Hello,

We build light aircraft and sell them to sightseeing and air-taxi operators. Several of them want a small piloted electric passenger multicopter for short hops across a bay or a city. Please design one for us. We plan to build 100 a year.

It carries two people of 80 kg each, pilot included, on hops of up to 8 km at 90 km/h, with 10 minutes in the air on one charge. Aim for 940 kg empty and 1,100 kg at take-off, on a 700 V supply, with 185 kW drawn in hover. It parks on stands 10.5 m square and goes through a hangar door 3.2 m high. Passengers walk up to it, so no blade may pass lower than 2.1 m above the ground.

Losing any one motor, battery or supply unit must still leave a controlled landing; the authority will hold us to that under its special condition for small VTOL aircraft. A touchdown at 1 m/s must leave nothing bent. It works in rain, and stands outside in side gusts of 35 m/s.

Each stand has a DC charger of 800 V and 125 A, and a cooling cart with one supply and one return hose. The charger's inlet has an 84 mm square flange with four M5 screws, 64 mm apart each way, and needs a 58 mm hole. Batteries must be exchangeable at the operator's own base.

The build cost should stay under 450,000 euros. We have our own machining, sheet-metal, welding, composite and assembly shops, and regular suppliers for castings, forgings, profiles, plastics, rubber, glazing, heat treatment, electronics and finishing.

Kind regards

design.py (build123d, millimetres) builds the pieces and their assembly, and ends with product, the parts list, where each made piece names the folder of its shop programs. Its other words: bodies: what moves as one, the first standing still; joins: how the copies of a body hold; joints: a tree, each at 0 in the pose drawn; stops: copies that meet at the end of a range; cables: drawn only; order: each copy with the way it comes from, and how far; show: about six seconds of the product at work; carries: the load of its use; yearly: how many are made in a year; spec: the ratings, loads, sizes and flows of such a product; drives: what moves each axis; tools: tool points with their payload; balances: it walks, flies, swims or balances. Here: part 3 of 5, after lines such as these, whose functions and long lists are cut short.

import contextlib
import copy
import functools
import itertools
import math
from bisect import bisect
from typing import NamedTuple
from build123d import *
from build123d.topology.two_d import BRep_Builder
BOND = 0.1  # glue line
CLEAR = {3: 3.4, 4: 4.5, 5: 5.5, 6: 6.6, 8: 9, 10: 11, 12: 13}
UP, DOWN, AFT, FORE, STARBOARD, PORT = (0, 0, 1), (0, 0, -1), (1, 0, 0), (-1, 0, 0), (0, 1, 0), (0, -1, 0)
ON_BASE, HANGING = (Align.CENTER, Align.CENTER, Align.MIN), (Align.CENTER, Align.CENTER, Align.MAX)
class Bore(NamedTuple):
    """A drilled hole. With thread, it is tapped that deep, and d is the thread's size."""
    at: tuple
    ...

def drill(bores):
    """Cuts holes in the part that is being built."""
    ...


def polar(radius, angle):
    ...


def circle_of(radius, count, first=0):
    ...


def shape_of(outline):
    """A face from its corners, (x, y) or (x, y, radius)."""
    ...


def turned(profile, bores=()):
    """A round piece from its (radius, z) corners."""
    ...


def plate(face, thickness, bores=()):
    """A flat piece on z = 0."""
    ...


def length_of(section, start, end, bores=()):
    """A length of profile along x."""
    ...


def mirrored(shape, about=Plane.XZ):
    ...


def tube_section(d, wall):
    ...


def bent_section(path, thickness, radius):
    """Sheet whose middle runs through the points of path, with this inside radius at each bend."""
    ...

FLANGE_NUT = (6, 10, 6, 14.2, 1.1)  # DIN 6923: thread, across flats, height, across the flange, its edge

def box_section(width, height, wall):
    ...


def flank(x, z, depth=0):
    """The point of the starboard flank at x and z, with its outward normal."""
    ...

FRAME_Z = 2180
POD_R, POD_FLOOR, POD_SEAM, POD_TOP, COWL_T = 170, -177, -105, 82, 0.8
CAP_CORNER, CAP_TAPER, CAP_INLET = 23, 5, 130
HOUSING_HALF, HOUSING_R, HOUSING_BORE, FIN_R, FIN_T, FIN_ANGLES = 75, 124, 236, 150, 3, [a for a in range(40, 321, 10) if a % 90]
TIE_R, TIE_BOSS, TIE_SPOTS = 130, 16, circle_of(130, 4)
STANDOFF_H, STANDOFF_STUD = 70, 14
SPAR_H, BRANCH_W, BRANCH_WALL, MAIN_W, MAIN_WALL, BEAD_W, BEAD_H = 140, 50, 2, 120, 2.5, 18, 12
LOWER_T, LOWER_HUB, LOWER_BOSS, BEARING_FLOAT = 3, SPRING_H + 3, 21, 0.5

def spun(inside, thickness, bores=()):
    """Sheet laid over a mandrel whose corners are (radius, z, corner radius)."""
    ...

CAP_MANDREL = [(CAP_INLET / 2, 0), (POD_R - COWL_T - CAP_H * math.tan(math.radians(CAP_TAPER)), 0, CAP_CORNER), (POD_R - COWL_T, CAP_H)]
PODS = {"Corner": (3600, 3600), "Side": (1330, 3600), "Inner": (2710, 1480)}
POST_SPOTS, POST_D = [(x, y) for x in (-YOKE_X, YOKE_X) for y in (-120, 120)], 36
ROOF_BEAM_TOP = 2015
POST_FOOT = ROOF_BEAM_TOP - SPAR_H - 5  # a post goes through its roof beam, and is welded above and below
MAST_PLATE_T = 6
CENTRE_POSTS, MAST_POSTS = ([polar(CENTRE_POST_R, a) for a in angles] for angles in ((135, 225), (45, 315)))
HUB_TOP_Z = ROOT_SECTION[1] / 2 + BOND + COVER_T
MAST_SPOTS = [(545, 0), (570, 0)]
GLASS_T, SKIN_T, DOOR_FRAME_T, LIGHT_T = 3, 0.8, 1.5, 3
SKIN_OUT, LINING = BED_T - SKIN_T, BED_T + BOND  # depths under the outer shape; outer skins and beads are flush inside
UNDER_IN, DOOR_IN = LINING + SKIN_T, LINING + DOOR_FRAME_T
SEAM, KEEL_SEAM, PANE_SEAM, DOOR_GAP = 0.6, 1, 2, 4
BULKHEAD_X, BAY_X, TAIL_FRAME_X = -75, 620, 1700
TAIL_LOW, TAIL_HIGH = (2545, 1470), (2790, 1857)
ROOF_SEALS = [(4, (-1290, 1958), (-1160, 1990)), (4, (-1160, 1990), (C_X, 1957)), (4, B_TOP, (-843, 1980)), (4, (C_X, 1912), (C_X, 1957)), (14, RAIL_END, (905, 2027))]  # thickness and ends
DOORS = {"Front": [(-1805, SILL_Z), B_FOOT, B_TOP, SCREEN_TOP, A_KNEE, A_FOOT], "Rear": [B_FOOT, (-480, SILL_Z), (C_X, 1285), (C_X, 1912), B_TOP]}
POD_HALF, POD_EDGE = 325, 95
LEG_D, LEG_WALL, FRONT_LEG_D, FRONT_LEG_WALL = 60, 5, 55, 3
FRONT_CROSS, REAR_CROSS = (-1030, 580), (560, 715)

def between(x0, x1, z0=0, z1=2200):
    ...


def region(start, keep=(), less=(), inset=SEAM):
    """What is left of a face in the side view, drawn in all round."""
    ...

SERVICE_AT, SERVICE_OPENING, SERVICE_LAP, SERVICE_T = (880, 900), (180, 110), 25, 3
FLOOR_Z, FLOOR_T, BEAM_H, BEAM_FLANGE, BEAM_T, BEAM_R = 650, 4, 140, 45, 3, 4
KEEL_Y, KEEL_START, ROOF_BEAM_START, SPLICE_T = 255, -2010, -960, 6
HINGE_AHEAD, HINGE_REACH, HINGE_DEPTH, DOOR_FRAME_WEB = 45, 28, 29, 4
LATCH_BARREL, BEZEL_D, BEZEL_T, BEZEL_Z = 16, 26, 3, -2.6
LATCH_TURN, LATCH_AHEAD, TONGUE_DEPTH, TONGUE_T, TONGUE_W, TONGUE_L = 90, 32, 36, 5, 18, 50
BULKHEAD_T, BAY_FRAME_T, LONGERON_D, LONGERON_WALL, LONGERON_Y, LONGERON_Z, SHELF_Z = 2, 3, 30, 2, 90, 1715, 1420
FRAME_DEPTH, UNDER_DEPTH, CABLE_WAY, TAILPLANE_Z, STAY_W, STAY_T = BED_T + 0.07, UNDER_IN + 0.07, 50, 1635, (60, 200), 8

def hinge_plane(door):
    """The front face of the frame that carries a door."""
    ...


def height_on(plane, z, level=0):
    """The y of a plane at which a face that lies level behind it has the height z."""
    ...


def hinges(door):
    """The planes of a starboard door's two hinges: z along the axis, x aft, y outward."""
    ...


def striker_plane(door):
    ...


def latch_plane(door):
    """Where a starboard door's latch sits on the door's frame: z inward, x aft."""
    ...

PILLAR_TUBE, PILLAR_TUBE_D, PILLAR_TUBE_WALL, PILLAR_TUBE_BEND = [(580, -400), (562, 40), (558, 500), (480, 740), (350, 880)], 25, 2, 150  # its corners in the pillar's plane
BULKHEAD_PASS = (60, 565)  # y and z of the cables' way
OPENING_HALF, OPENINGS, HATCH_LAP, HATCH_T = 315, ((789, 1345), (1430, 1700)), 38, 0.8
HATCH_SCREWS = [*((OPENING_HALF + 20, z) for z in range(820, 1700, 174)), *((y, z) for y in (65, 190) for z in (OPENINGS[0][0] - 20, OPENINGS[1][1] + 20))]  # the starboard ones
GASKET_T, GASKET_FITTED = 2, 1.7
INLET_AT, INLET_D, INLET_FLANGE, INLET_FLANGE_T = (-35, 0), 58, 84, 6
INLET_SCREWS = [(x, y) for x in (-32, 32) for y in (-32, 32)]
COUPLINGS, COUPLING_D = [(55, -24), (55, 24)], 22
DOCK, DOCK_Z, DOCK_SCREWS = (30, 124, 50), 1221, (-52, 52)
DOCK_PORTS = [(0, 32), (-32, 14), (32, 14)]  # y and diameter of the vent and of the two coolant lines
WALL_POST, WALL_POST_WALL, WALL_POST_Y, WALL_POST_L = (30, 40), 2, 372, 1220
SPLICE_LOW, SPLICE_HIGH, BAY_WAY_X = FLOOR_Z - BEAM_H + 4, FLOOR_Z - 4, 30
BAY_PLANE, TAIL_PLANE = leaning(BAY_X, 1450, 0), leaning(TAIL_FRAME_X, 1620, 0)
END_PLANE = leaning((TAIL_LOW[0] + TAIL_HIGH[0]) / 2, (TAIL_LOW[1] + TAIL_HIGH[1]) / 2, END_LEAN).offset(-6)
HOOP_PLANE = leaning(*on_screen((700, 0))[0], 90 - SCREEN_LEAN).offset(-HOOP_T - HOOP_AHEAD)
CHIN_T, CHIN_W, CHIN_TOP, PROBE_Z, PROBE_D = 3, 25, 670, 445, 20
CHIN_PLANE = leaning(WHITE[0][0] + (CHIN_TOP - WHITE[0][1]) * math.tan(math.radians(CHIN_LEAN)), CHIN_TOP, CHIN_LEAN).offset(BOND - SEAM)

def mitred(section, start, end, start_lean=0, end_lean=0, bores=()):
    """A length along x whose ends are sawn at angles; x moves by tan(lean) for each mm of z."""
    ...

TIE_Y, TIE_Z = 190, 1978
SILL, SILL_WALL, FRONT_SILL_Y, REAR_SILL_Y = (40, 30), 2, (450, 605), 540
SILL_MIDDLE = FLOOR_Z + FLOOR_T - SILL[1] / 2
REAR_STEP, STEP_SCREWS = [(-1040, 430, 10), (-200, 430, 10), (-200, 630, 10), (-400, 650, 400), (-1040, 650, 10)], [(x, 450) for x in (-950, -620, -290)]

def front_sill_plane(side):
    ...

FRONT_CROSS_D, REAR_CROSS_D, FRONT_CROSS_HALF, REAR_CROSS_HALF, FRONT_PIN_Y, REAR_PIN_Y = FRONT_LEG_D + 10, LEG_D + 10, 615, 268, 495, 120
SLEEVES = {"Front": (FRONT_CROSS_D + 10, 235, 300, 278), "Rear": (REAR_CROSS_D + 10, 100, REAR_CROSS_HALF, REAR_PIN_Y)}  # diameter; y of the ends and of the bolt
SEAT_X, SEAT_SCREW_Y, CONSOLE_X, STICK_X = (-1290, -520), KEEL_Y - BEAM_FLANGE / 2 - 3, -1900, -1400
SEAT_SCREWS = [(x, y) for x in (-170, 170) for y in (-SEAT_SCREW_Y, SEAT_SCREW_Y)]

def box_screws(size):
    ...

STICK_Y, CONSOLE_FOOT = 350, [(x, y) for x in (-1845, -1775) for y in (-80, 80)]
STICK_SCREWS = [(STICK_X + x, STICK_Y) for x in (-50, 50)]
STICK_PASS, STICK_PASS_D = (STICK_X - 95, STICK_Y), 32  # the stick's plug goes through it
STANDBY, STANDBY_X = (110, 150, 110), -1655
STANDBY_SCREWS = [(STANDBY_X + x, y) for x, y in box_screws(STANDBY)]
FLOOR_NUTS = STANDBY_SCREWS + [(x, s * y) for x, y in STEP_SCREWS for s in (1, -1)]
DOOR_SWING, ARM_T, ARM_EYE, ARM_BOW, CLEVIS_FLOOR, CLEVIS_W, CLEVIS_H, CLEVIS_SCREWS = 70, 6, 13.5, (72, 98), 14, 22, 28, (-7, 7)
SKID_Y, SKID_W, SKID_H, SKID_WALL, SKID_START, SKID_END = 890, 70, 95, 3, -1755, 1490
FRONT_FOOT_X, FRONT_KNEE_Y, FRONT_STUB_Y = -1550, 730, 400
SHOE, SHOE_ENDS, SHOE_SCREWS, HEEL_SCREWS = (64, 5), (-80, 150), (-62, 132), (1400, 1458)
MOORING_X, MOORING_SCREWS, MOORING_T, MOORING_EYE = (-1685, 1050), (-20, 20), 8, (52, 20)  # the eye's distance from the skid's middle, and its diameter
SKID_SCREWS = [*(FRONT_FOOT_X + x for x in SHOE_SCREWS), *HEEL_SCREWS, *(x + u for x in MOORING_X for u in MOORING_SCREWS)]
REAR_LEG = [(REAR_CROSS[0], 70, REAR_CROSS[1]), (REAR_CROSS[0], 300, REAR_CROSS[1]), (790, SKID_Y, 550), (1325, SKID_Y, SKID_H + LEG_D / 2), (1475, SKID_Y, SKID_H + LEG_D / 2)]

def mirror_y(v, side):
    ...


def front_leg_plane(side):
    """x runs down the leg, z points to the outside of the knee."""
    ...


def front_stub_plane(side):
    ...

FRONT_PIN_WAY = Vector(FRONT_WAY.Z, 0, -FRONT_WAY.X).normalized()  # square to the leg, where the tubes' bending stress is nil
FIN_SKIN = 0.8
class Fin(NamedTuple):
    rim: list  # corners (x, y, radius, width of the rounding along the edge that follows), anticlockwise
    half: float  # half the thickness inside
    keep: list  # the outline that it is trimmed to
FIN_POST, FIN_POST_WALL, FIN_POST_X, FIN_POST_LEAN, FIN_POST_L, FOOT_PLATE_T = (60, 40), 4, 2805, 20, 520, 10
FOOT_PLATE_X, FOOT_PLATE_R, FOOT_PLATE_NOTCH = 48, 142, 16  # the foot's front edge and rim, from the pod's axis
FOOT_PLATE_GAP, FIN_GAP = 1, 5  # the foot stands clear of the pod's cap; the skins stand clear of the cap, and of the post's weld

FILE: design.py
FIN_TOP, FIN_X = FRAME_Z + POD_FLOOR - FIN_GAP, PODS["Inner"][0]
FIN_ROOT = FRAME_Z + POD_FLOOR - FOOT_PLATE_GAP - FOOT_PLATE_T
FIN_NOTCH = [(FIN_X + FOOT_PLATE_R, FIN_TOP), (FIN_X + FOOT_PLATE_R, FIN_ROOT - FIN_GAP, 4), (FIN_X + FOOT_PLATE_X, FIN_ROOT - FIN_GAP, 4), (FIN_X + FOOT_PLATE_X, FIN_TOP)]  # round the foot
MAST_Z, MAST_BLOCK, MAST_LEG_W = FRAME_Z + HUB_TOP_Z, (45, 28, 65), 44
HANGING_FIN = Fin([(2610, 2210, 12, 85), (2912, 1370, 170, 75), (3515, 1126, 28, 210), (3265, 2000, 95, 50)], FIN_POST[0] / 2 + BOND,
                  [(2500, FIN_TOP), (2500, 1000), (3600, 1000), (3600, 2300), (FIN_X + POD_R + 2, 2300), (FIN_X + POD_R + 2, FIN_TOP), *FIN_NOTCH])
UPPER_FIN = Fin([(274, 2802, 8, 35), (340, 2408, 60, 30), (600, 2210, 10, 20), (745, 2210, 10, 70), (446, 2802, 16, 14)], MAST_BLOCK[1] / 2 + BOND,
                [(200, MAST_Z + BOND), (800, MAST_Z + BOND), (800, 2900), (200, 2900)])
KNEE_NOTCH = (915, 496)  # where the rear leg enters the skid fin
SKID_FIN = Fin([(675, 528, 22, 30), (1385, -40, 20, 22), (1745, -40, 20, 170), (1494, 528, 55, 26)], SKID_W / 2 + BOND,
               [(600, 440), (1150, 97), (1268, 97), (1379, 8, 60), (1730, 8, 30), (1800, 300), (1800, 600), (KNEE_NOTCH[0], 600), KNEE_NOTCH, (600, KNEE_NOTCH[1])])

def pillow(fin, inner):
    """The solid that a fin's half covers (inner), or that it fills out to."""
    wall = 0 if inner else FIN_SKIN
    lines = [(Vector(a[0], a[1]), (Vector(b[0], b[1]) - Vector(a[0], a[1])).normalized(), a[3]) for a, b in zip(fin.rim, fin.rim[1:] + fin.rim[:1])]
    rings = []
    for angle in (-8, *range(6, 91, 7)):
        flat, rise = polar(1, angle)
        rounding = [wide * (1 - flat) * (angle > 0 or -0.2) for _, _, wide in lines]
        insets = [FIN_SKIN - wall * flat + inset for inset in rounding]
        corners = []
        for k, (point, way, _) in enumerate(lines):
            before, old = lines[k - 1][1], insets[k - 1]
            p, q = point + Vector(-way.Y, way.X) * insets[k], point + Vector(-before.Y, before.X) * old
            corner = p + way * ((q - p).cross(before).Z / way.cross(before).Z)
            corners.append((corner.X, corner.Y, max(fin.rim[k][2] - min(rounding[k - 1], rounding[k]) * 0.6, 4) + wall * flat))
        rings.append(Pos(Z=(fin.half + wall) * rise) * shape_of(corners).outer_wire())
    return Solid.make_loft(rings, ruled=True)


@functools.cache
def fin_half(name):
    fin = FINS[name]
    with BuildPart() as half:
        add(pillow(fin, False))
        add(pillow(fin, True), mode=Mode.SUBTRACT)
        extrude(Plane.XY.offset(BOND / 2) * shape_of(fin.keep), amount=100, dir=UP, mode=Mode.INTERSECT)
    return half.part


def strut_plane(side):
    """x runs along the rear leg's upper straight, y aft."""
    root, knee = (mirror_y(p, side) for p in REAR_LEG[1:3])
    return Plane(root, x_dir=knee - root, z_dir=(knee - root).cross(Vector(AFT)))


STRUT_SPAN, STRUT_DROP = (POD_HALF + 12, SKID_Y - 68), math.degrees(math.atan2(REAR_LEG[1][2] - REAR_LEG[2][2], REAR_LEG[2][1] - REAR_LEG[1][1]))


def strut_z(y):
    return REAR_LEG[1][2] - (y - REAR_LEG[1][1]) * math.tan(math.radians(STRUT_DROP))


def strut_fairing():
    plane = strut_plane(1)
    root_y, tip_y = STRUT_SPAN

    def corner(y, x):
        return tuple(plane.to_local_coords(Vector(x, y, strut_z(y))))[:2]

    rim = [(*corner(200, 385), 10, 70), (*corner(980, 718), 10, 20), (*corner(980, 945), 10, 100), (*corner(200, 742), 10, 20)]
    return Fin(rim, LEG_D / 2 + BOND, [corner(root_y, 300), corner(tip_y, 500), corner(tip_y, 1100), corner(root_y, 900)])


FINS = {"Hanging fin": HANGING_FIN, "Upper fin": UPPER_FIN, "Skid fin": SKID_FIN, "Strut fairing": strut_fairing()}


def make_hanging_fin_half():
    return fin_half("Hanging fin")


def make_mirrored_hanging_fin_half():
    return mirrored(fin_half("Hanging fin"), Plane.XY)


def make_upper_fin_half():
    return fin_half("Upper fin")


def make_mirrored_upper_fin_half():
    return mirrored(fin_half("Upper fin"), Plane.XY)


def make_skid_fin_half():
    return fin_half("Skid fin")


def make_mirrored_skid_fin_half():
    return mirrored(fin_half("Skid fin"), Plane.XY)


def make_strut_fairing_half():
    return fin_half("Strut fairing")


def make_mirrored_strut_fairing_half():
    return mirrored(fin_half("Strut fairing"), Plane.XY)


# Sections of the cap between strut fairing and skid fin: y, z, the angle that it faces, its ends in x, the lengths of its nose and tail, its height
KNEE_WALL = 2.4
KNEE_ROWS = [(STRUT_SPAN[1] + BOND, strut_z(STRUT_SPAN[1] + BOND), 90 - STRUT_DROP, 650, 904, 40, 60, 32.7), (868, 546, 38, 678, 910, 34, 34, 36),
             (SKID_Y, KNEE_NOTCH[1] + BOND, 0, 716, KNEE_NOTCH[0] - 0.3, 24, 4, 36.5)]


def make_right_knee_cap():
    with BuildPart() as cap:
        sections = []
        for y, z, facing, x0, x1, nose, tail, high in KNEE_ROWS:
            outer, inner = ([(x0 + 1.4 * t, 0), (x0 + nose + 0.5 * t, high - t, 45 - t), (x1 - tail - 0.7 * t, high - t, 2 * tail + 6 - t), (x1 - 1.4 * t, 0)] for t in (0, KNEE_WALL))
            sections.append(Plane((0, y, z), x_dir=AFT, z_dir=(0, *polar(1, facing + 90))) * shape_of(outer + inner[::-1]))
        loft(sections)
    return cap.part


def make_left_knee_cap():
    return mirrored(make_right_knee_cap())


def make_mast_block():
    with BuildPart() as block:
        Box(*MAST_BLOCK, align=ON_BASE)
        drill(MAST_BLOCK_BORES)
    return block.part


MAST_X = (MAST_SPOTS[0][0] + MAST_SPOTS[1][0]) / 2
MAST_BLOCK_BORES = [Bore((x - MAST_X, 0, 0), UP, 6, 18, 14) for x, _ in MAST_SPOTS]


def make_mast_plate():
    """It carries the upper fin's side load, under the cover, to two posts on the centre plate."""
    with BuildSketch() as outline:
        for post in MAST_POSTS:
            SlotCenterPoint(((post[0] + MAST_X) / 2, post[1] / 2), post, MAST_LEG_W)
        with Locations((MAST_X - 20, 0)):
            RectangleRounded(110, 110, 20)
        with Locations(*MAST_SPOTS, *MAST_POSTS):
            Circle(CLEAR[6] / 2, mode=Mode.SUBTRACT)
    return plate(outline.face(), MAST_PLATE_T)


# A hanging fin's mount: x points aft, midway between two of the motor's ties. Hanger
HANGER_TURN, HANGER_TIES = 135, circle_of(TIE_R, len(TIE_SPOTS), 45)  # its x lies so far from the arm
HANGER_R, HANGER_WALL, HANGER_H = 140, 22, FOOT_PLATE_GAP - POD_FLOOR - HOUSING_HALF - LOWER_T
HANGER_RING, HANGER_NECK, HANGER_FILLET = 14, 6, 3  # the ring is lower where the cables pass under it
HANGER_LEG, HANGER_SEAT, HANGER_SLOT = 48, 76, 32  # from the x and y axes to the legs, and to the front nuts' seats; between the legs of a pair
PAD_D, PAD_H, PAD_PLAY, PAD_SPOTS = 20, 4, 3, [polar(HANGER_R - HANGER_WALL / 2, a) for a in (30, 60, -30, -60)]
HANGER_STUD_L, HANGER_STUD_IN, SHORT_STANDOFF_H = 45, 12, STANDOFF_H - HANGER_RING - FLANGE_NUT[2]
HANGER_BORES = [Bore((x, y, 0), UP, CLEAR[6], HANGER_RING + 3) for x, y in HANGER_TIES] + [Bore((x, y, HANGER_H), DOWN, 8, 23, 19) for x, y in PAD_SPOTS]
# Each channel runs outward from the axis: its direction, its two walls across that direction, and its floor
HANGER_CHANNELS = [(0, -HANGER_LEG, HANGER_LEG, HANGER_RING), *((a, -HANGER_SLOT / 2, HANGER_SLOT / 2, HANGER_RING) for a in (45, -45)),
                   (90, -HANGER_LEG, HANGER_SEAT, HANGER_NECK), (180, -HANGER_SEAT, HANGER_SEAT, HANGER_NECK), (270, -HANGER_SEAT, HANGER_LEG, HANGER_NECK)]


def make_fin_hanger():
    """It takes the fin's loads to the motor housing, past inverter and cap. z = 0 lies on the lower end shield; the legs' pads pass through the cap without touching it."""
    with BuildPart() as hanger:
        extrude(tube_section(2 * HANGER_R, HANGER_WALL), amount=HANGER_H - PAD_H, dir=UP)
        with Locations((0, 0, HANGER_RING)):
            Box(2 * HANGER_R, 3 * HANGER_R, HANGER_H, align=(Align.MAX, Align.CENTER, Align.MIN), mode=Mode.SUBTRACT)
        for angle, right, left, floor in HANGER_CHANNELS:
            section = shape_of([(right, HANGER_H), (right, floor, HANGER_FILLET), (left, floor, HANGER_FILLET), (left, HANGER_H)])
            extrude(Rot(Z=angle) * (Plane.YZ * section), amount=2 * HANGER_R, dir=(*polar(1, angle), 0), mode=Mode.SUBTRACT)
        with Locations(*((x, y, HANGER_H) for x, y in PAD_SPOTS)):
            Cylinder(PAD_D / 2, PAD_H, align=HANGING)
        drill(HANGER_BORES)
    return hanger.part


def make_hanger_stud():
    """It is set into the motor housing with thread lock."""
    end = HANGER_STUD_L - HANGER_STUD_IN
    return turned([(0, -HANGER_STUD_IN), (2.5, -HANGER_STUD_IN), (3, 0.5 - HANGER_STUD_IN), (3, end - 0.5), (2.5, end), (0, end)])


def make_short_standoff():
    """It stands snug on a hanger's nut, on thread lock, and carries only inverter and cowl."""
    with BuildPart() as standoff:
        with BuildSketch():
            RegularPolygon(5, 6, major_radius=False)
        extrude(amount=SHORT_STANDOFF_H)
        drill([Bore((0, 0, 0), UP, 6, 15), Bore((0, 0, SHORT_STANDOFF_H), DOWN, 6, 15)])
    return standoff.part


WHITE_CAP_BORES = [Bore((x, y, -COWL_T), UP, d, 3) for spots, d in ((HANGER_TIES, CLEAR[6]), (PAD_SPOTS, PAD_D + PAD_PLAY)) for x, y in spots]


def make_white_pod_cap():
    return spun(CAP_MANDREL, COWL_T, WHITE_CAP_BORES)


FIN_FOOT_BORES = [Bore((x, y, FOOT_PLATE_T), DOWN, CLEAR[8], FOOT_PLATE_T + 1) for x, y in PAD_SPOTS]


def fin_foot_outline():
    """It leaves the air inlet open, and its notches clear the cap's screws."""
    with BuildSketch() as outline:
        add(tube_section(2 * FOOT_PLATE_R, FOOT_PLATE_R - CAP_INLET / 2))
        add(between(FOOT_PLATE_X, 2 * FOOT_PLATE_R, -FOOT_PLATE_R, FOOT_PLATE_R), mode=Mode.INTERSECT)
        for x, y in HANGER_TIES:
            SlotCenterPoint((2 * x, 2 * y), (x, y), FOOT_PLATE_NOTCH, mode=Mode.SUBTRACT)
        fillet(outline.vertices().filter_by(lambda v: v.X < FOOT_PLATE_X + 1 or math.hypot(v.X, v.Y) > FOOT_PLATE_R - 1), 4)
    return outline.face()


def make_fin_foot():
    return plate(fin_foot_outline(), FOOT_PLATE_T, FIN_FOOT_BORES)


def make_fin_post():
    return mitred(box_section(*FIN_POST, FIN_POST_WALL), 0, FIN_POST_L, FIN_POST_LEAN)


TAILPLANE_X, TAILPLANE_GAP = 2915, 40  # the hanging fins move with the arms, so the tailplane stops short of them
TAILPLANE_HALF = round(PODS["Inner"][1] - HANGING_FIN.half - TAILPLANE_GAP)
TAILPLANE_FACE = [(0, 4), (11, 8, 25), (42, 11, 200), (148, 2.2, 1.8)]
TAILPLANE_CELLS = [[(4, 2.3, 1), (12, 5.4, 20), (41, 8, 2)], [(43.6, 8, 2), (118, 1.9, 1)]]


def tailplane_section():
    def both_sides(half):
        return shape_of(half + [(x, -y, *r) for x, y, *r in half[::-1]])

    with BuildSketch() as section:
        add(both_sides(TAILPLANE_FACE))
        add([both_sides(cell) for cell in TAILPLANE_CELLS], mode=Mode.SUBTRACT)
    return section.face()


def make_tailplane():
    return length_of(tailplane_section(), -TAILPLANE_HALF, TAILPLANE_HALF)


STAY_X = TAIL_FRAME_X - 10


def make_tail_stay():
    """A plate through tail frame and tail plate, which alone carries the tailplane. Its plan is"""
    side = [(STAY_X, STAY_W[0] / 2), (TAIL_FRAME_X + 20, STAY_W[0] / 2), (TAIL_LOW[0], STAY_W[1] / 2), (TAILPLANE_X, STAY_W[1] / 2)]
    with BuildSketch() as outline:
        add(shape_of(side + [(x, -y) for x, y in side[::-1]]))
        add(shape_of([(1950, 12, 10), (2480, 55, 30), (2480, -55, 30), (1950, -12, 10)]), mode=Mode.SUBTRACT)
    return plate(outline.face(), STAY_T)


# ---------------------------------------------------------------- batteries, avionics and cockpit
BAY_FLOOR_Z, BAY_FLOOR_T, BAY_MIDDLE = REAR_CROSS[1] + BEAM_H / 2, 6, (BULKHEAD_X + BULKHEAD_T + BAY_X) / 2
PACK, PACK_YS, PACK_LUG, PACK_MODULES = (590, 150, 480), (-234, -78, 78, 234), 8, 7
PACK_LUG_L, PACK_EYES = 35, (-245, 245)
PACK_SCREWS = [(-PACK[0] / 2 - 20, y) for y in (-52, 52)]  # the rear lug slides under the rail
PACK_POWER, PACK_DATA, PACK_Z, PACK_SPIGOT = (-190, 0), (-90, 0), BAY_FLOOR_Z + BAY_FLOOR_T, 40
SHELF_HALF, SHELF_T, SHELF_LIP = 400, 3, 45
BOXES = {"Distribution box": ((200, 130, 110), [(110, y) for y in PACK_YS]), "Flight computer": ((150, 130, 70), [(470, -150), (470, 0), (470, 150)]),
         "Converter": ((150, 130, 80), [(470, -300), (470, 300)])}  # size, and places on the shelf
SOCKET_H, SOCKETS = 12, {"Distribution box": (28, [(x, 0) for x in (-60, 0, 60)]), "Flight computer": (16, [(x, y) for y in (-45, 45, 0) for x in (-45, -15, 15, 45)])}  # on the lids
SHELF_PASSES, BAY_FLOOR_HALF = [(285, y) for y in PACK_YS], 315


def make_battery_floor():
    with BuildSketch() as floor:
        RectangleRounded(BAY_X - BULKHEAD_X - BULKHEAD_T - 6, 2 * BAY_FLOOR_HALF, 10)
        with Locations(*((x, y) for x in (-200, 10, 220) for y in (-110, 110))):
            RectangleRounded(170, 130, 20, mode=Mode.SUBTRACT)  # the last ones give way to the bolts of the rear legs
        with Locations(*((x, y + pack) for pack in PACK_YS for x, y in PACK_SCREWS)):
            Circle(3, mode=Mode.SUBTRACT)
    return plate(floor.face(), BAY_FLOOR_T)


RAIL_X = PACK[0] / 2 + PACK_LUG_L
RAIL_SECTION = [(RAIL_X + 0.5, 0), (RAIL_X + 12, 0), (RAIL_X + 12, PACK_LUG + 6), (RAIL_X - 20, PACK_LUG + 6), (RAIL_X - 20, PACK_LUG + 2), (RAIL_X - 14, PACK_LUG + 0.3),
                (RAIL_X + 0.5, PACK_LUG + 0.3)]


def make_pack_rail():
    return length_of(shape_of(RAIL_SECTION), 12 - BAY_FLOOR_HALF, BAY_FLOOR_HALF - 12)


def make_battery_pack():
    long, wide, high = PACK
    with BuildPart() as pack:
        Box(*PACK, align=ON_BASE)
        fillet(pack.edges().filter_by(Axis.X).group_by(Axis.Z)[-1], 10)
        with GridLocations(long / PACK_MODULES, wide, PACK_MODULES - 1, 2):
            Box(4, 6, high - 20, align=ON_BASE, mode=Mode.SUBTRACT)
        Box(long + 2 * PACK_LUG_L, wide - 16, PACK_LUG, align=ON_BASE)
        with Locations((*PACK_POWER, high), (*PACK_DATA, high)):
            Cylinder(18, 24, align=ON_BASE)
        with Locations((60, 0, high)):
            Box(110, 70, 26, align=ON_BASE)  # contactors, fuse and service plug
        with Locations(*((x, 0, high) for x in PACK_EYES)):
            Box(40, 10, 36, align=ON_BASE)  # lifting eyes
        for y, d in DOCK_PORTS:
            with Locations(Plane((long / 2, y, DOCK_Z - PACK_Z), z_dir=AFT)):
                Cylinder(d / 2, PACK_SPIGOT, align=ON_BASE)
        drill([Bore((x, y, PACK_LUG), DOWN, CLEAR[6], PACK_LUG) for x, y in PACK_SCREWS] + [Bore((x, -5, high + 20), STARBOARD, 20, 12) for x in PACK_EYES])
    return pack.part


def make_pack_dock():
    """A pack's vent and coolant spigots slide into it as the pack goes home. Its back lies on x = 0, and its hose tails point aft."""
    with BuildPart() as dock:
        Box(*DOCK, align=(Align.MAX, Align.CENTER, Align.CENTER))
        for y, d in DOCK_PORTS:
            with Locations(Plane((0, y, 0), z_dir=AFT)):
                Cylinder(d / 2, DOCK[0], align=ON_BASE)
            drill([Bore((-DOCK[0], y, 0), AFT, d + 0.6, DOCK[0] - 6), Bore((-DOCK[0], y, 0), AFT, d - 5, 2 * DOCK[0])])
        drill([Bore((0, y, 0), FORE, 6, 14) for y in DOCK_SCREWS])
    return dock.part


def make_coolant_coupling():
    """Its collar lies on z = 0, with its cap above it."""
    return turned([(0, -35), (7, -35), (7, -14), (COUPLING_D / 2, -14), (COUPLING_D / 2, 0), (16, 0), (16, 22, 3), (0, 22)])


def make_coupling_nut():
    return turned([(COUPLING_D / 2, -SERVICE_T - 6), (16, -SERVICE_T - 6), (16, -SERVICE_T), (COUPLING_D / 2, -SERVICE_T)])


RECEIVER_R, RECEIVER, ALTIMETER = 540, (56, 22), (70, 20)


def make_satellite_receiver():
    """It looks up through the plastic centre cover."""
    return turned([(0, 0), (RECEIVER[0] / 2, 0), (RECEIVER[0] / 2, RECEIVER[1], 10), (0, RECEIVER[1])])


def make_radar_altimeter():
    """It looks down through a plastic fork cover."""
    return turned([(0, 0), (ALTIMETER[0] / 2, 0), (ALTIMETER[0] / 2, ALTIMETER[1], 3), (0, ALTIMETER[1])])


def make_air_data_sensor():
    """Its port is flush with the chin plate's front, on z = 0."""
    return turned([(2, 0), (PROBE_D / 2, 0), (PROBE_D / 2, CHIN_T), (16, CHIN_T), (16, CHIN_T + 16), (0, CHIN_T + 16), (0, 8), (2, 8)])


SHELF_BORES = [Bore((x + u - BAY_MIDDLE, y + v, 0), DOWN, CLEAR[6], SHELF_T + 1) for size, spots in BOXES.values() for x, y in spots for u, v in box_screws(size)]
SHELF_WINDOWS = [Bore((x - BAY_MIDDLE, y, 0), DOWN, CABLE_WAY, 4) for x, y in SHELF_PASSES]
SHELF_L = BAY_X - BULKHEAD_X - BULKHEAD_T - BOND
SHELF_PATH = [(s * (SHELF_L - SHELF_T) / 2, z) for s, z in ((-1, -SHELF_LIP), (-1, -SHELF_T / 2), (1, -SHELF_T / 2), (1, -SHELF_LIP))]


def make_avionics_shelf():
    with BuildPart() as shelf:
        extrude(Plane.XZ * bent_section(SHELF_PATH, SHELF_T, BEAM_R), amount=SHELF_HALF, both=True)
        drill(SHELF_BORES + SHELF_WINDOWS)
    return shelf.part


def equipment_box(size, socket=0, spots=()):
    long, wide, high = size
    with BuildPart() as box:
        Box(long, wide, high, align=ON_BASE)
        fillet(box.edges().filter_by(Axis.Z), 8)
        with Locations((0, 0, high)), GridLocations(1, 14, 1, 7):
            Box(long, 6, 8, mode=Mode.SUBTRACT)
        Box(long + 40, wide - 20, 4, align=ON_BASE)
        for x, y in spots:
            with Locations((x, y, high - 4)):
                Cylinder(socket / 2, SOCKET_H + 4, align=ON_BASE)
        drill([Bore((x, y, 4), DOWN, CLEAR[6], 4) for x, y in box_screws(size)])
    return box.part


def make_distribution_box():
    return equipment_box(BOXES["Distribution box"][0], *SOCKETS["Distribution box"])


def make_flight_computer():
    return equipment_box(BOXES["Flight computer"][0], *SOCKETS["Flight computer"])


def make_converter():
    return equipment_box(BOXES["Converter"][0])


def make_standby_battery():
    return equipment_box(STANDBY, 18, [(0, 40)])


def make_charge_inlet():
    """The flange lies on z = 0, with its cap above it."""
    with BuildPart() as inlet:
        with BuildSketch():
            RectangleRounded(INLET_FLANGE, INLET_FLANGE, 8)
        extrude(amount=INLET_FLANGE_T)
        add(turned([(0, -55), (INLET_D / 2 - 0.5, -55), (INLET_D / 2 - 0.5, 0), (32, 0), (32, 28, 5), (0, 28)]))
        drill([Bore((x, y, INLET_FLANGE_T), DOWN, CLEAR[5], INLET_FLANGE_T) for x, y in INLET_SCREWS])
    return inlet.part


SEAT_PROFILE = [(-260, 150, 25), (-260, 235, 40), (130, 175, 70), (250, 760, 300), (245, 1010, 40), (330, 1010, 30), (340, 760, 300), (215, 85, 70)]
SEAT_W, SEAT_RAIL = 440, (400, 30, 6)


def make_seat():
    with BuildPart() as seat:
        extrude(Plane.XZ * shape_of(SEAT_PROFILE), amount=SEAT_W / 2, both=True)
        extrude(Plane.YZ * shape_of([(-230, 0), (230, 0), (230, 700, 90), (125, 790, 30), (125, 1005, 60), (-125, 1005, 60), (-125, 790, 30), (-230, 700, 90)]), amount=400, both=True, mode=Mode.INTERSECT)
        with Locations(*((x, 0, 0) for x in (-110, 110))):
            Box(30, 2 * SEAT_SCREW_Y, 20, align=ON_BASE)
            with Locations((0, -170), (0, 170)):
                Box(30, 30, 150, align=ON_BASE)
        with Locations((0, -SEAT_SCREW_Y), (0, SEAT_SCREW_Y)):
            Box(*SEAT_RAIL, align=ON_BASE)
        drill([Bore((x, y, SEAT_RAIL[2]), DOWN, CLEAR[6], 7) for x, y in SEAT_SCREWS])
    return seat.part


CONSOLE_T, CONSOLE_W, CONSOLE_RISE, CONSOLE_PANEL, CONSOLE_LEAN, CONSOLE_TOE, CONSOLE_R = 4, 260, 330, 300, 35, 155, 6
CONSOLE_PATH = [(CONSOLE_TOE, CONSOLE_T / 2), (-30, CONSOLE_T / 2), (-30, CONSOLE_RISE), (-30 - polar(CONSOLE_PANEL, CONSOLE_LEAN)[1], CONSOLE_RISE + polar(CONSOLE_PANEL, CONSOLE_LEAN)[0])]
PANEL_PLANE = Plane((-30, 0, CONSOLE_RISE), x_dir=STARBOARD, z_dir=(polar(1, CONSOLE_LEAN)[0], 0, polar(1, CONSOLE_LEAN)[1])).offset(CONSOLE_T / 2)
DISPLAY, DISPLAY_AT, STOP_AT, KEY_X = (250, 170, 28), 200, 55, -85
DISPLAY_SCREWS = [(x, DISPLAY_AT + y) for x in (-37.5, 37.5) for y in (-37.5, 37.5)]  # VESA 75
PANEL_HOLES = [(0, STOP_AT, 22.3), (KEY_X, STOP_AT, 22.3), (0, DISPLAY_AT, 30), *((x, y, CLEAR[4]) for x, y in DISPLAY_SCREWS)]
CONSOLE_BORES = [Bore(tuple(PANEL_PLANE.from_local_coords((x, y))), tuple(-PANEL_PLANE.z_dir), d, CONSOLE_T + 1) for x, y, d in PANEL_HOLES] + [
    Bore((x - CONSOLE_X, y, CONSOLE_T), DOWN, CLEAR[8], CONSOLE_T + 1) for x, y in CONSOLE_FOOT]


def make_console():
    with BuildPart() as console:
        extrude(Plane.XZ * bent_section(CONSOLE_PATH, CONSOLE_T, CONSOLE_R), amount=CONSOLE_W / 2, both=True)
        drill(CONSOLE_BORES)
    return console.part


def make_display():
    with BuildPart() as display:
        Box(*DISPLAY, align=ON_BASE)
        fillet(display.edges().filter_by(Axis.Z), 10)
        with Locations((0, 0, DISPLAY[2])):
            Box(DISPLAY[0] - 24, DISPLAY[1] - 24, 2, mode=Mode.SUBTRACT)
        drill([Bore((x, y - DISPLAY_AT, 0), UP, 4, 10) for x, y in DISPLAY_SCREWS])
    return display.part


def make_stop_button():
    """A collar guards it against a knee."""
    return turned([(0, -13), (11, -13), (11, 0), (27, 0), (27, 48), (24, 48), (24, 3), (14.75, 3), (14.75, 11), (9, 11), (9, 20), (20, 20), (20, 39, 9), (0, 39)])


def make_master_switch():
    with BuildPart() as switch:
        add(turned([(0, -13), (11, -13), (11, 0), (14.75, 0), (14.75, 14, 2), (0, 14)]))
        with Locations((0, 0, 14)):
            Box(3, 22, 24, align=ON_BASE)
    return switch.part


def make_stop_ring():
    return turned([(11, -CONSOLE_T - 6), (14.5, -CONSOLE_T - 6), (14.5, -CONSOLE_T), (11, -CONSOLE_T)])


def make_stop_contacts():
    with BuildPart() as contacts:
        with Locations((0, 0, -13)):
            Box(29.5, 29.5, 6, align=HANGING)
            Box(20, 38, 34, align=HANGING)
    return contacts.part


def make_control_stick():
    with BuildPart() as stick:
        Box(130, 80, 6, align=ON_BASE)
        add(turned([(0, 0), (32, 0), (32, 290, 10), (12, 320), (12, 345), (20, 365, 20), (22, 470, 18), (0, 470)]))
        drill([Bore((x - STICK_X, 0, 6), DOWN, CLEAR[8], 7) for x, _ in STICK_SCREWS])
    return stick.part


# ---------------------------------------------------------------- where the pieces sit, what joins them, and the order in which they go in
HERE, FLIP, SIDES = Location(), Rot(X=180), {"Right": 1, "Left": -1}
PLACES, BODIES, JOINS, JOINTS, STOPS, DRIVES, CABLES, ORDER = {}, {"airframe": []}, [], [], [], [], [], [[]]
SCREWS = {}  # name: thread, length, button head. Each screw that has no locking nut carries a locking patch (DIN 267-28), so those on plastic covers need only be snug
GROMMETS = {}  # name: hole, sheet


def point(frame, at=(0, 0, 0)):
    return [round(v, 3) for v in (frame * Pos(*at)).position]


def direction(frame, way):
    return [round(v, 6) for v in (frame * Pos(*way)).position - frame.position]


def coming(frame, moves):
    """The way in, as moves from the place outward."""
    path = [direction(frame, move) for move in moves]
    if len(path) == 1:
        return {"from": [round(v, 6) for v in Vector(*path[0]).normalized()], "travel": round(math.hypot(*path[0]))}
    return {"path": path} if path else {}


def place(name, spots, frame=HERE, body=None):
    """Copies of a piece; it gives their names."""
    spots = spots if isinstance(spots, list) else [spots]
    first = len(PLACES.setdefault(name, []))
    PLACES[name] += [frame * (spot.location if isinstance(spot, Plane) else spot) for spot in spots]
    names = [f"{name}-{first + k + 1}" for k in range(len(spots))]
    if body:
        BODIES.setdefault(body, []).extend(names)
    return names


def fit(name, spots, *moves, frame=HERE, body=None, **joins):
    """One step of the assembly. Keywords name the joins: glue=[copies]."""
    names = place(name, spots, frame, body)
    ORDER[-1].append({"put": [*names], **coming(frame, moves)})
    JOINS.extend([a, b, kind] for kind, others in joins.items() for a in names for b in others)
    return names


def screw(d, length, spots, way, *moves, frame=HERE, body=None, button=False):
    """Screws whose heads bear at the spots and whose shanks point along way."""
    name = f"{'Button screw' if button else 'Screw'} M{d}x{length}"
    SCREWS[name] = (d, length, button)
    return fit(name, [Plane(spot, z_dir=-Vector(way)) for spot in spots], tuple(-Vector(way) * (length + 5)), *moves, frame=frame, body=body)


def grommet(hole, sheet, spots, to, *moves, frame=HERE):
    name = f"Grommet {hole}x{sheet}"
    GROMMETS[name] = (hole, sheet)
    return fit(name, spots, *moves, frame=frame, snap=to)


@contextlib.contextmanager
def aside(name, *moves, frame=HERE):
    """What is fitted inside is built on the bench, and then goes in as one."""
    ORDER.append([])
    yield
    steps = ORDER.pop()
    ORDER[-1] += [{"group": name, "steps": steps}, {"put": [f"@{name}"], **coming(frame, moves)}]


def at_height(spots, z):
    return [(x, y, z) for x, y in spots]


def above(high):
    return 0, 0, high


def beside(side, far=900):
    return 0, side * far, 0


def cable(d, finish, corners, radius=None, ends_on="airframe"):
    """A cable of the airframe along straight runs, with a bend at each corner."""
    corners, through = [Vector(*p) for p in corners], []
    ways = [(b - a).normalized() for a, b in zip(corners, corners[1:])]
    for corner, before, after in zip(corners[1:], ways, ways[1:]):
        run = max((radius or 3.3 * d) * math.tan(math.radians(before.get_angle(after)) / 2), d)
        through += [(corner - before * run, before), (corner + after * run, after)]
    through = [(corners[0], ways[0]), *through, (corners[-1], ways[-1])]
    strand(d, finish, through, ["airframe"] * (len(through) - 1) + [ends_on])


def strand(d, finish, through, bodies):
    CABLES.append({"d": d, "finish": finish, "through": [[body, [round(v, 1) for v in p], [round(v, 3) for v in way]] for body, (p, way) in zip(bodies, through)]})


def flipped(plane, thickness):
    """The place of a frame's port half."""
    return plane.offset(thickness).location * Rot(Y=180)


def other_side(plane, side, turn_over=-1):
    return plane if side > 0 else Plane(mirror_y(plane.origin, -1), x_dir=mirror_y(plane.x_dir, -1), z_dir=mirror_y(plane.z_dir, -1) * turn_over)


def front_cross_plane(side):
    return Plane((FRONT_CROSS[0], 0, FRONT_CROSS[1]), x_dir=(0, side, 0), z_dir=FRONT_PIN_WAY)


def rear_cross_plane(side):
    return Plane((REAR_CROSS[0], 0, REAR_CROSS[1]), x_dir=(0, side, 0), z_dir=UP)


def step_place(side):
    return Pos(Z=FLOOR_Z + FLOOR_T * (1 if side > 0 else 2)) * Rot(X=90 - 90 * side)


def cross_bolt(plane, y, d, length, way, bolt_moves, nut_moves):
    """A bolt along way through a tube of diameter d, which lies along the plane's x."""
    middle, way = plane.from_local_coords((y, 0, 0)), Vector(way)
    screw(10, length, [middle - way * d / 2], tuple(way), *bolt_moves)
    fit("Lock nut M10", Plane(middle + way * d / 2, z_dir=way), tuple(way * 24), *nut_moves)


def weld_cabin_frame():
    """It gives the frames that other pieces are bonded to."""
    frames = {"Floor": fit("Floor", Pos(Z=FLOOR_Z))}
    keels = frames["Keel beam"] = [fit("Keel beam", Pos(0, side * KEEL_Y, FLOOR_Z - BEAM_H / 2) * Rot(X=90 - 90 * side), above(-200), weld=frames["Floor"])[0] for side in SIDES.values()]

    def halves(name, plane, thickness, move, beams):
        right = fit(name, plane, move, weld=beams[:1])
        frames[name] = right + fit(name, flipped(plane, thickness), move, weld=beams[1:] + right)

    halves("Door pillar", hinge_plane("Rear"), DOOR_FRAME_WEB, (-1300, 0, 0), keels)
    behind_pillar = hinge_plane("Rear").offset(DOOR_FRAME_WEB + PILLAR_TUBE_D / 2)
    frames["Nose frame"] = fit("Nose frame", hinge_plane("Front"), (-300, 0, 0), weld=keels)
    frames["Screen hoop"] = fit("Screen hoop", HOOP_PLANE, above(300), weld=frames["Nose frame"])
    halves("Bulkhead", striker_plane("Rear"), BULKHEAD_T, (100, 0, 0), keels)
    frames["Bay beam"] = []
    for side, keel, wall in zip(SIDES.values(), keels, frames["Bulkhead"]):
        foot = Plane((BULKHEAD_X - WALL_POST[1] / 2, side * WALL_POST_Y, FLOOR_Z + FLOOR_T), x_dir=UP, z_dir=AFT)
        fit("Bulkhead post", foot, above(1500), weld=[wall, *frames["Floor"]])
        frames["Bay beam"] += fit("Bay beam", Pos(0, side * KEEL_Y, REAR_CROSS[1]) * Rot(X=90 - 90 * side), (200, 0, 0), weld=[wall])
        fit("Keel splice", Plane.XZ.offset(-side * (KEEL_Y + SPLICE_T / 2) - SPLICE_T / 2), (1100, 0, 0), weld=[keel, frames["Bay beam"][-1]])
    for k, (hand, side) in enumerate(SIDES.items()):
        pillar, out = frames["Door pillar"][k], beside(side, 400)
        fit("Roof tie", Pos(0, side * TIE_Y, TIE_Z), out, weld=[pillar, *frames["Screen hoop"]])
        for name, beam, spot in (("Front", keels[k], front_cross_plane(side)), ("Rear", frames["Bay beam"][k], rear_cross_plane(side))):
            frames.setdefault(f"{name} sleeve", []).extend(fit(f"{name} sleeve", spot, out, weld=[beam]))
        sill = fit(f"{hand} front sill", front_sill_plane(side), out, weld=[pillar, *frames["Nose frame"]])
        fit("Front step", step_place(side), above(60), out, weld=sill + frames["Floor"])
        fit("Rear sill", Pos(0, side * REAR_SILL_Y, SILL_MIDDLE), out, weld=[pillar, frames["Bulkhead"][k]])
        fit("Pillar tube", (behind_pillar, flipped(behind_pillar, 0))[k], (300, 0, 0), out, weld=[pillar])
    battery_floor = fit("Battery floor", Pos(BAY_MIDDLE, 0, BAY_FLOOR_Z), above(1300), weld=frames["Bay beam"])
    fit("Pack rail", Plane((BAY_MIDDLE, 0, BAY_FLOOR_Z + BAY_FLOOR_T), x_dir=PORT, z_dir=UP), above(1300), weld=battery_floor)
    halves("Bay frame", BAY_PLANE, BAY_FRAME_T, (100, 0, 0), frames["Bay beam"])
    frames["Shelf"] = fit("Avionics shelf", Pos(BAY_MIDDLE, 0, SHELF_Z), beside(1, 1200), weld=frames["Bulkhead"] + frames["Bay frame"])
    longerons = []
    for k, side in enumerate(SIDES.values()):
        beam = fit("Roof beam", Pos(0, side * POST_SPOTS[-1][1], ROOF_BEAM_TOP - SPAR_H / 2), (1700, 0, 0), weld=[frames[name][k] for name in ("Door pillar", "Bulkhead", "Bay frame")])
        fit("Roof post", [Pos(x, y, POST_FOOT) for x, y in POST_SPOTS if y * side > 0], above(250), weld=beam)
        longerons += fit("Longeron", Pos(BAY_X + BAY_FRAME_T, side * LONGERON_Y, LONGERON_Z), (100, 0, 0), weld=[frames["Bay frame"][k]])
    frames["Tail frame"] = fit("Tail frame", TAIL_PLANE, (1100, 0, 0), weld=longerons)
    frames["Tail plate"] = fit("Tail plate", END_PLANE, (300, 0, 0), weld=longerons)
    frames["Tail stay"] = fit("Tail stay", Pos(Z=TAILPLANE_Z - STAY_T / 2), (1300, 0, 0), weld=frames["Tail frame"] + frames["Tail plate"])
    dress_cabin_frame(frames)
    return frames

def dress_cabin_frame(frames):
    """What is bonded in after welding: the steel cross tubes, and the nuts that the skins will hide."""
    fit("Front cross tube", front_cross_plane(1), beside(1, 1400), glue=frames["Front sleeve"])
    fit("Rear cross tube", rear_cross_plane(1), beside(1, 1000), glue=frames["Rear sleeve"])
    for side in SIDES.values():
        cross_bolt(front_cross_plane(side), SLEEVES["Front"][3], SLEEVES["Front"][0], 90, FRONT_PIN_WAY, [above(-400)], [(-12, 0, -12), above(-400)])
    for y in PACK_YS:
        fit("Pack dock", Pos(BAY_X, y, DOCK_Z), (-200, 0, 0), beside(1, 1200))
        screw(6, 14, [(BAY_X + BAY_FRAME_T, y + v, DOCK_Z) for v in DOCK_SCREWS], FORE, (50, 0, 0), above(-900))
    for side, keel, wall, beam in zip(SIDES.values(), frames["Keel beam"], frames["Bulkhead"], frames["Bay beam"]):
        fit("Anchor nut M6", [Pos(x + u, v, FLOOR_Z - BEAM_T) * FLIP for x in SEAT_X for u, v in SEAT_SCREWS if v * side > 0], above(-20), beside(-side, 60), above(-400), glue=[keel])
        for low, way in ((True, above(-500)), (False, beside(side))):
            fit("Anchor nut M6", [Plane((BULKHEAD_X + BULKHEAD_T, side * y, z), z_dir=AFT) for y, z in HATCH_SCREWS if (z < BAY_FLOOR_Z) == low], (30, 0, 0), way, glue=[wall])
        grommet(CABLE_WAY, BULKHEAD_T, Plane((BULKHEAD_X, side * BULKHEAD_PASS[0], BULKHEAD_PASS[1]), z_dir=AFT), [wall], (30, 0, 0), above(-400))
        grommet(CABLE_WAY, BEAM_T, Plane((BAY_WAY_X, side * KEEL_Y, REAR_CROSS[1]), z_dir=(0, -side, 0)), [beam], beside(-side, 80), above(-500))
    fit("Anchor nut M8", [Pos(x, y, FLOOR_Z) * FLIP for x, y in CONSOLE_FOOT + STICK_SCREWS], above(-400), glue=frames["Floor"])
    fit("Anchor nut M6", [Pos(x, y, FLOOR_Z) * FLIP for x, y in FLOOR_NUTS], above(-10), (60, 0, 0), above(-400), glue=frames["Floor"])
    grommet(STICK_PASS_D, FLOOR_T, Pos(*STICK_PASS, FLOOR_Z), frames["Floor"], above(100), beside(1))
    fit("Anchor nut M6", [Pos(x + u, y + v, SHELF_Z - SHELF_T) * FLIP for size, spots in BOXES.values() for x, y in spots for u, v in box_screws(size)],
        above(-80), beside(1, 1200), glue=frames["Shelf"])
    grommet(CABLE_WAY, SHELF_T, [Pos(x, y, SHELF_Z - SHELF_T) for x, y in SHELF_PASSES], frames["Shelf"], above(50), beside(1, 1200))


def fin_pair(name, frame, to, drop=0):
    """The two halves of a fin, bonded to what carries them and to each other."""
    first = fit(f"{name} half", HERE, (0, -drop, 200), frame=frame, glue=to)
    return first + fit(f"Mirrored {name.lower()} half", HERE, (0, -drop, -200), frame=frame, glue=to + first)


SERVICE = Plane((SERVICE_AT[0], POD_HALF - SKIN_T - BOND, SERVICE_AT[1]), x_dir=AFT, z_dir=STARBOARD).location  # the plate's outer face
OUT_OF_BAY = [(-1000, 0, 0), beside(1, 1200)]


def fit_service_plate(belly):
    with aside("service plate", above(-100), frame=SERVICE):
        fit("Service plate", Pos(Z=-SERVICE_T), frame=SERVICE, glue=belly)
        inlet = SERVICE * Pos(*INLET_AT)
        fit("Charge inlet", HERE, above(80), frame=inlet)
        screw(5, 16, at_height(INLET_SCREWS, INLET_FLANGE_T), DOWN, frame=inlet)
        fit("Lock nut M5", [Pos(x, y, -SERVICE_T) * FLIP for x, y in INLET_SCREWS], above(-80), frame=inlet)
        for name, move in (("Coolant coupling", 60), ("Coupling nut", -60)):
            fit(name, [Pos(x, y) for x, y in COUPLINGS], above(move), frame=SERVICE)


def fit_underside(frames):
    for k, (hand, side) in enumerate(SIDES.items()):
        bulkhead, bay = frames["Bulkhead"][k], frames["Bay frame"][k]
        with aside(f"{hand.lower()} bay belly", (4, 0, -4), above(-700)):
            belly = fit(f"{hand} bay belly", HERE, glue=[bulkhead, bay])
            if side > 0:
                fit_service_plate(belly)
        frames.setdefault("Flank", []).extend(fit(f"{hand} flank", HERE, beside(side), glue=[bulkhead, bay]))
        with aside(f"{hand.lower()} belly", (0, side * 5, -6), beside(side)):
            frames.setdefault("Belly", []).extend(fit(f"{hand} belly", HERE, glue=[frames["Door pillar"][k], frames["Flank"][k]]))
            if side > 0:
                strap = fit("Belly strap", HERE, above(100))
    JOINS.extend([*strap, belly, "glue"] for belly in frames["Belly"])
    with aside("chin plate", tuple(CHIN_PLANE.z_dir * -500)):
        frames["Chin plate"] = fit("Chin plate", CHIN_PLANE, glue=frames["Belly"])
        fit("Air data sensor", Pos(Y=height_on(CHIN_PLANE, PROBE_Z)), above(30), frame=CHIN_PLANE.location, glue=frames["Chin plate"])


def fit_landing_gear():
    """Each leg is plugged in by itself, and the skid is then bolted under both."""
    for hand, side in SIDES.items():
        with aside(f"{hand.lower()} front leg", beside(side, 700)):
            front = fit(f"{hand} front leg", front_leg_plane(side))
            fit("Leg stub", front_stub_plane(side), beside(-side, 100), weld=front)
            fit("Leg shoe", Pos(FRONT_FOOT_X, side * SKID_Y, SKID_H), above(-50), weld=front)
        with aside(f"{hand.lower()} rear leg", beside(side, 700)):
            fin_pair("Strut fairing", strut_plane(side).location, fit(f"{hand} rear leg", HERE))
        cross_bolt(front_cross_plane(side), FRONT_PIN_Y, FRONT_CROSS_D, 80, FRONT_PIN_WAY, [(200, 0, 0), above(600), beside(side)], [above(100), (300, 0, 0), above(300), beside(side)])
        cross_bolt(rear_cross_plane(side), REAR_PIN_Y, SLEEVES["Rear"][0], 100, DOWN, [above(250), *OUT_OF_BAY], [(-120, 0, 0), above(450), *OUT_OF_BAY])
        fit("Rear step", step_place(side), above(25), beside(-side, 130), (75, 0, 0), above(700), beside(side))
        screw(6, 16, [(x, side * y, FLOOR_Z + 2 * FLOOR_T) for x, y in STEP_SCREWS], DOWN, above(750), beside(side), button=True)
        with aside(f"{hand.lower()} skid", above(-200)):
            skid = fit("Skid", Pos(0, side * SKID_Y, 0))
            for x in sorted(SKID_SCREWS, key=abs):
                fit("Anchor nut M10", Pos(x, side * SKID_Y, SKID_H - SKID_WALL) * FLIP, above(-20), (math.copysign(600, x), 0, 0), glue=skid)
            fit("Skid tip", Pos(SKID_START, side * SKID_Y, 0), (-60, 0, 0), glue=skid)
            fit("Mooring plate", [Plane((x, side * SKID_Y, SKID_H), x_dir=(side, 0, 0), z_dir=UP) for x in MOORING_X], above(60))
            screw(10, 25, [(x + u, side * SKID_Y, SKID_H + MOORING_T) for x in MOORING_X for u in MOORING_SCREWS], DOWN)
        screw(10, 25, [(x, side * SKID_Y, SKID_H + SHOE[1]) for x in SKID_SCREWS[:2]], DOWN, beside(side, 200))
        screw(10, 80, [(x, side * SKID_Y, SKID_H + LEG_D) for x in HEEL_SCREWS], DOWN, beside(side, 200))
        fin = fin_pair("Skid fin", Pos(0, side * SKID_Y, 0) * Plane.XZ.location, skid)
        fit(f"{hand} knee cap", HERE, (-20, side * 100, 100), glue=[fin[side > 0]])


PANEL = Pos(CONSOLE_X, 0, FLOOR_Z + FLOOR_T) * PANEL_PLANE.location
HATCH_X = BULKHEAD_X - GASKET_FITTED - HATCH_T
HATCH = Plane((HATCH_X, 0, 0), x_dir=STARBOARD, z_dir=AFT).location


def fit_equipment():
    """All of it goes in through the rear doorway and the bulkhead, as it does when it is changed."""
    out = beside(1, 1200)
    for name in ("Converter", "Flight computer", "Distribution box"):
        for x, y in sorted(BOXES[name][1], key=lambda spot: -abs(spot[1])):
            way = (above(130), *([(0, -y, 0)] if y else []), (-x - 450, 0, 0), out)
            fit(name, Pos(x, y, SHELF_Z), *way)
            screw(6, 14, at_height(box_screws(BOXES[name][0]), 4), DOWN, *way, frame=Pos(x, y, SHELF_Z))
    for y in PACK_YS:
        spot = Pos(BAY_MIDDLE, y, PACK_Z)
        fit("Battery pack", HERE, (-780, 0, 0), above(400), out, frame=spot)
        screw(6, 14, at_height(PACK_SCREWS, PACK_LUG), DOWN, (-500, 0, 0), out, frame=spot)
    with aside("hatch", (-480, 0, 0), out):
        hatch = fit("Hatch", HATCH)
        fit("Hatch gasket", Pos(Z=HATCH_T), above(50), frame=HATCH, glue=hatch)
    screw(6, 14, [(HATCH_X, s * y, z) for y, z in HATCH_SCREWS for s in (1, -1)], AFT, (-450, 0, 0), out, button=True)
    fit_seat(SEAT_X[1], 190)


def fit_seat(x, forward):
    fit("Seat", Pos(x, 0, FLOOR_Z + FLOOR_T), above(40), (-forward, 0, 0), beside(-1, 1100))
    for side in SIDES.values():
        screw(6, 20, [(x + u, v, FLOOR_Z + FLOOR_T + SEAT_RAIL[2]) for u, v in SEAT_SCREWS if v * side > 0], DOWN, above(130), (-150, 0, 0), beside(side))


def fit_cockpit():
    deck = FLOOR_Z + FLOOR_T
    fit_seat(SEAT_X[0], 260)
    with aside("console", above(1400)):
        fit("Console", Pos(CONSOLE_X, 0, deck))
        fit("Display", Pos(0, DISPLAY_AT), above(60), frame=PANEL)
        screw(4, 10, at_height(DISPLAY_SCREWS, -CONSOLE_T), UP, above(-100), frame=PANEL)
        for (name, x), (part, move) in itertools.product((("Stop button", 0), ("Master switch", KEY_X)), (("", 60), (" ring", -40), (" contacts", -40))):
            fit(name + part, Pos(x, STOP_AT), above(move), frame=PANEL)
    screw(8, 16, at_height(CONSOLE_FOOT, deck + CONSOLE_T), DOWN, above(1400))
    fit("Standby battery", Pos(STANDBY_X, 0, deck), above(1500))
    screw(6, 16, at_height(STANDBY_SCREWS, deck + 4), DOWN, above(1500))
    fit("Control stick", Pos(STICK_X, STICK_Y, deck), above(60), beside(1))
    screw(8, 20, at_height(STICK_SCREWS, deck + 6), DOWN, above(60), beside(1))


STRAP_ON_DOOR, STRAP_ON_FLOOR, STRAP_EYE_Z = {"Front": (-1400, 750), "Rear": (-720, 780)}, {"Front": (-1600, 400), "Rear": (-800, 410)}, 6
STRAP_BED = {"Front": 0.62, "Rear": 0.16}  # adhesive under the middle of an eye, where the frame is curved


def strap_planes(door, side):
    """Where the eyes of a door's check strap are bonded: on its frame, and on the floor."""
    spot, normal = (mirror_y(v, side) for v in flank(*STRAP_ON_DOOR[door], DOOR_IN))
    return Plane(spot - normal * STRAP_BED[door], z_dir=-normal), Plane(mirror_y((*STRAP_ON_FLOOR[door], FLOOR_Z + FLOOR_T), side))


def check_strap(planes, name, hinge):
    """A cord that comes taut as the door reaches its stops, and takes a push on the open door off the hinges. Shut, its slack lies on the floor."""
    end, start = (plane.offset(STRAP_EYE_Z).origin for plane in planes)
    long, shut = (Vertex(end).rotate(Axis(point(hinge), direction(hinge, UP)), DOOR_SWING).center() - start).length, end - start
    slack = (long ** 2 - shut.length ** 2) / (2 * (long - shut.X))
    cable(3, "black plastic", [tuple(p) for p in (start, start + Vector(slack, 0), end)], 5, name)


def door_seal(door, side, name):
    """A sponge cord of 6.5 on the door's edge, which the gap squeezes by 30 to 38%; it is drawn as a cable of the squeezed size"""
    def on_skin(p):
        return mirror_y(flank(p.X, p.Y, SKIN_OUT)[0], side)

    corners, through = [Vector(edge @ 0) for edge in region(shape_of(DOORS[door]), inset=DOOR_GAP / 2).outer_wire().order_edges()], []
    for start, end in zip(corners, corners[1:] + corners[:1]):
        way, count = (end - start).normalized(), math.ceil((end - start).length / 60)
        for k in range(count + 1):
            spot = start + way * 2 + (end - start - way * 4) * (k / count)
            through.append((on_skin(spot), (on_skin(spot + way * 0.5) - on_skin(spot - way * 0.5)).normalized()))
    strand(DOOR_GAP, "black rubber", through + through[:1], itertools.repeat(name))


def roof_seals(side):
    for d, start, end in ROOF_SEALS:
        count = math.ceil(math.dist(start, end) / 40)
        spots = [mirror_y(flank(*tuple(Vector(start) + (Vector(end) - Vector(start)) * k / count)[:2], SKIN_OUT - d / 2)[0], side) for k in range(count + 1)]
        ways = [(b - a).normalized() for a, b in zip(spots[:1] + spots, spots[1:] + spots[-1:])]
        strand(d, "black rubber", zip(spots, ways), itertools.repeat("airframe"))


def hang_door(door, hand, side, frames):
    name, hinge = f"{hand.lower()} {door.lower()} door", [other_side(plane, side).location for plane in hinges(door)]
    clevises, arms, eyes = [], [], strap_planes(door, side)
    fit("Strap eye", eyes[1], above(60), beside(side), glue=frames["Floor"])
    for spot in hinge:
        clevises += fit("Hinge clevis", HERE, (40, 0, 0), beside(1, 200), frame=spot)
        screw(6, 12, [(-HINGE_REACH - DOOR_FRAME_WEB, 0, z) for z in CLEVIS_SCREWS], AFT, beside(1, 200), frame=spot)
    with aside(name, beside(1, 500), frame=hinge[0]):
        frame = fit(f"{hand} {door.lower()} door frame", HERE, body=name)
        for level, spot in zip(("lower", "upper"), hinge):
            arms += fit(f"{door} {level} hinge arm", Pos(Z=-ARM_T / 2), beside(-1, 200), frame=spot, body=name, weld=frame)
        fit("Strap eye", eyes[0], beside(-side, 500), body=name, glue=frame)
        fit(f"{hand} {door.lower()} door skin", HERE, beside(side, 400), body=name, glue=frame)
        fit(f"{hand} {door.lower()} window", HERE, beside(side, 400), body=name, glue=frame)
    for spot in hinge:
        screw(8, 40, [above(CLEVIS_H / 2)], DOWN, beside(1, 200), frame=spot)
        fit("Lock nut M8", Pos(Z=-CLEVIS_H / 2) * FLIP, above(-20), beside(1, 200), frame=spot)
    latch, handle = other_side(latch_plane(door), side, 1).location, f"{hand.lower()} {door.lower()} latch"
    body, lever = place("Latch body", latch, body=name), place(f"{door} latch lever", latch, body=handle)
    ORDER[-1].append({"put": body + lever, "turn": {"at": point(latch), "axis": direction(latch, UP), "angle": LATCH_TURN}, "path": [direction(latch, above(20)), (-60, 0, 0), beside(-side, 240), above(1300)]})
    JOINS.append([body[0], frame[0], "glue"])
    fit("Latch bezel", Pos(Z=BEZEL_Z), above(-100), frame=latch, body=name)
    check_strap(eyes, name, hinge[0])
    door_seal(door, side, name)
    JOINTS.append({"name": name, "type": "hinge", "on": "airframe", "moves": name, "at": point(hinge[0]), "axis": direction(hinge[0], UP), "range": [0, DOOR_SWING],
                   "after": {handle: LATCH_TURN}, "holds_by": "hand"})
    JOINTS.append({"name": handle, "type": "hinge", "on": name, "moves": handle, "at": point(latch), "axis": direction(latch, UP), "range": [0, LATCH_TURN], "holds_by": body + lever})
    STOPS.extend({"joint": handle, "at": end, "between": lever + body} for end in (0, LATCH_TURN))
    STOPS.extend({"joint": name, "at": end, "between": [arms[0], clevises[0]]} for end in (0, DOOR_SWING))
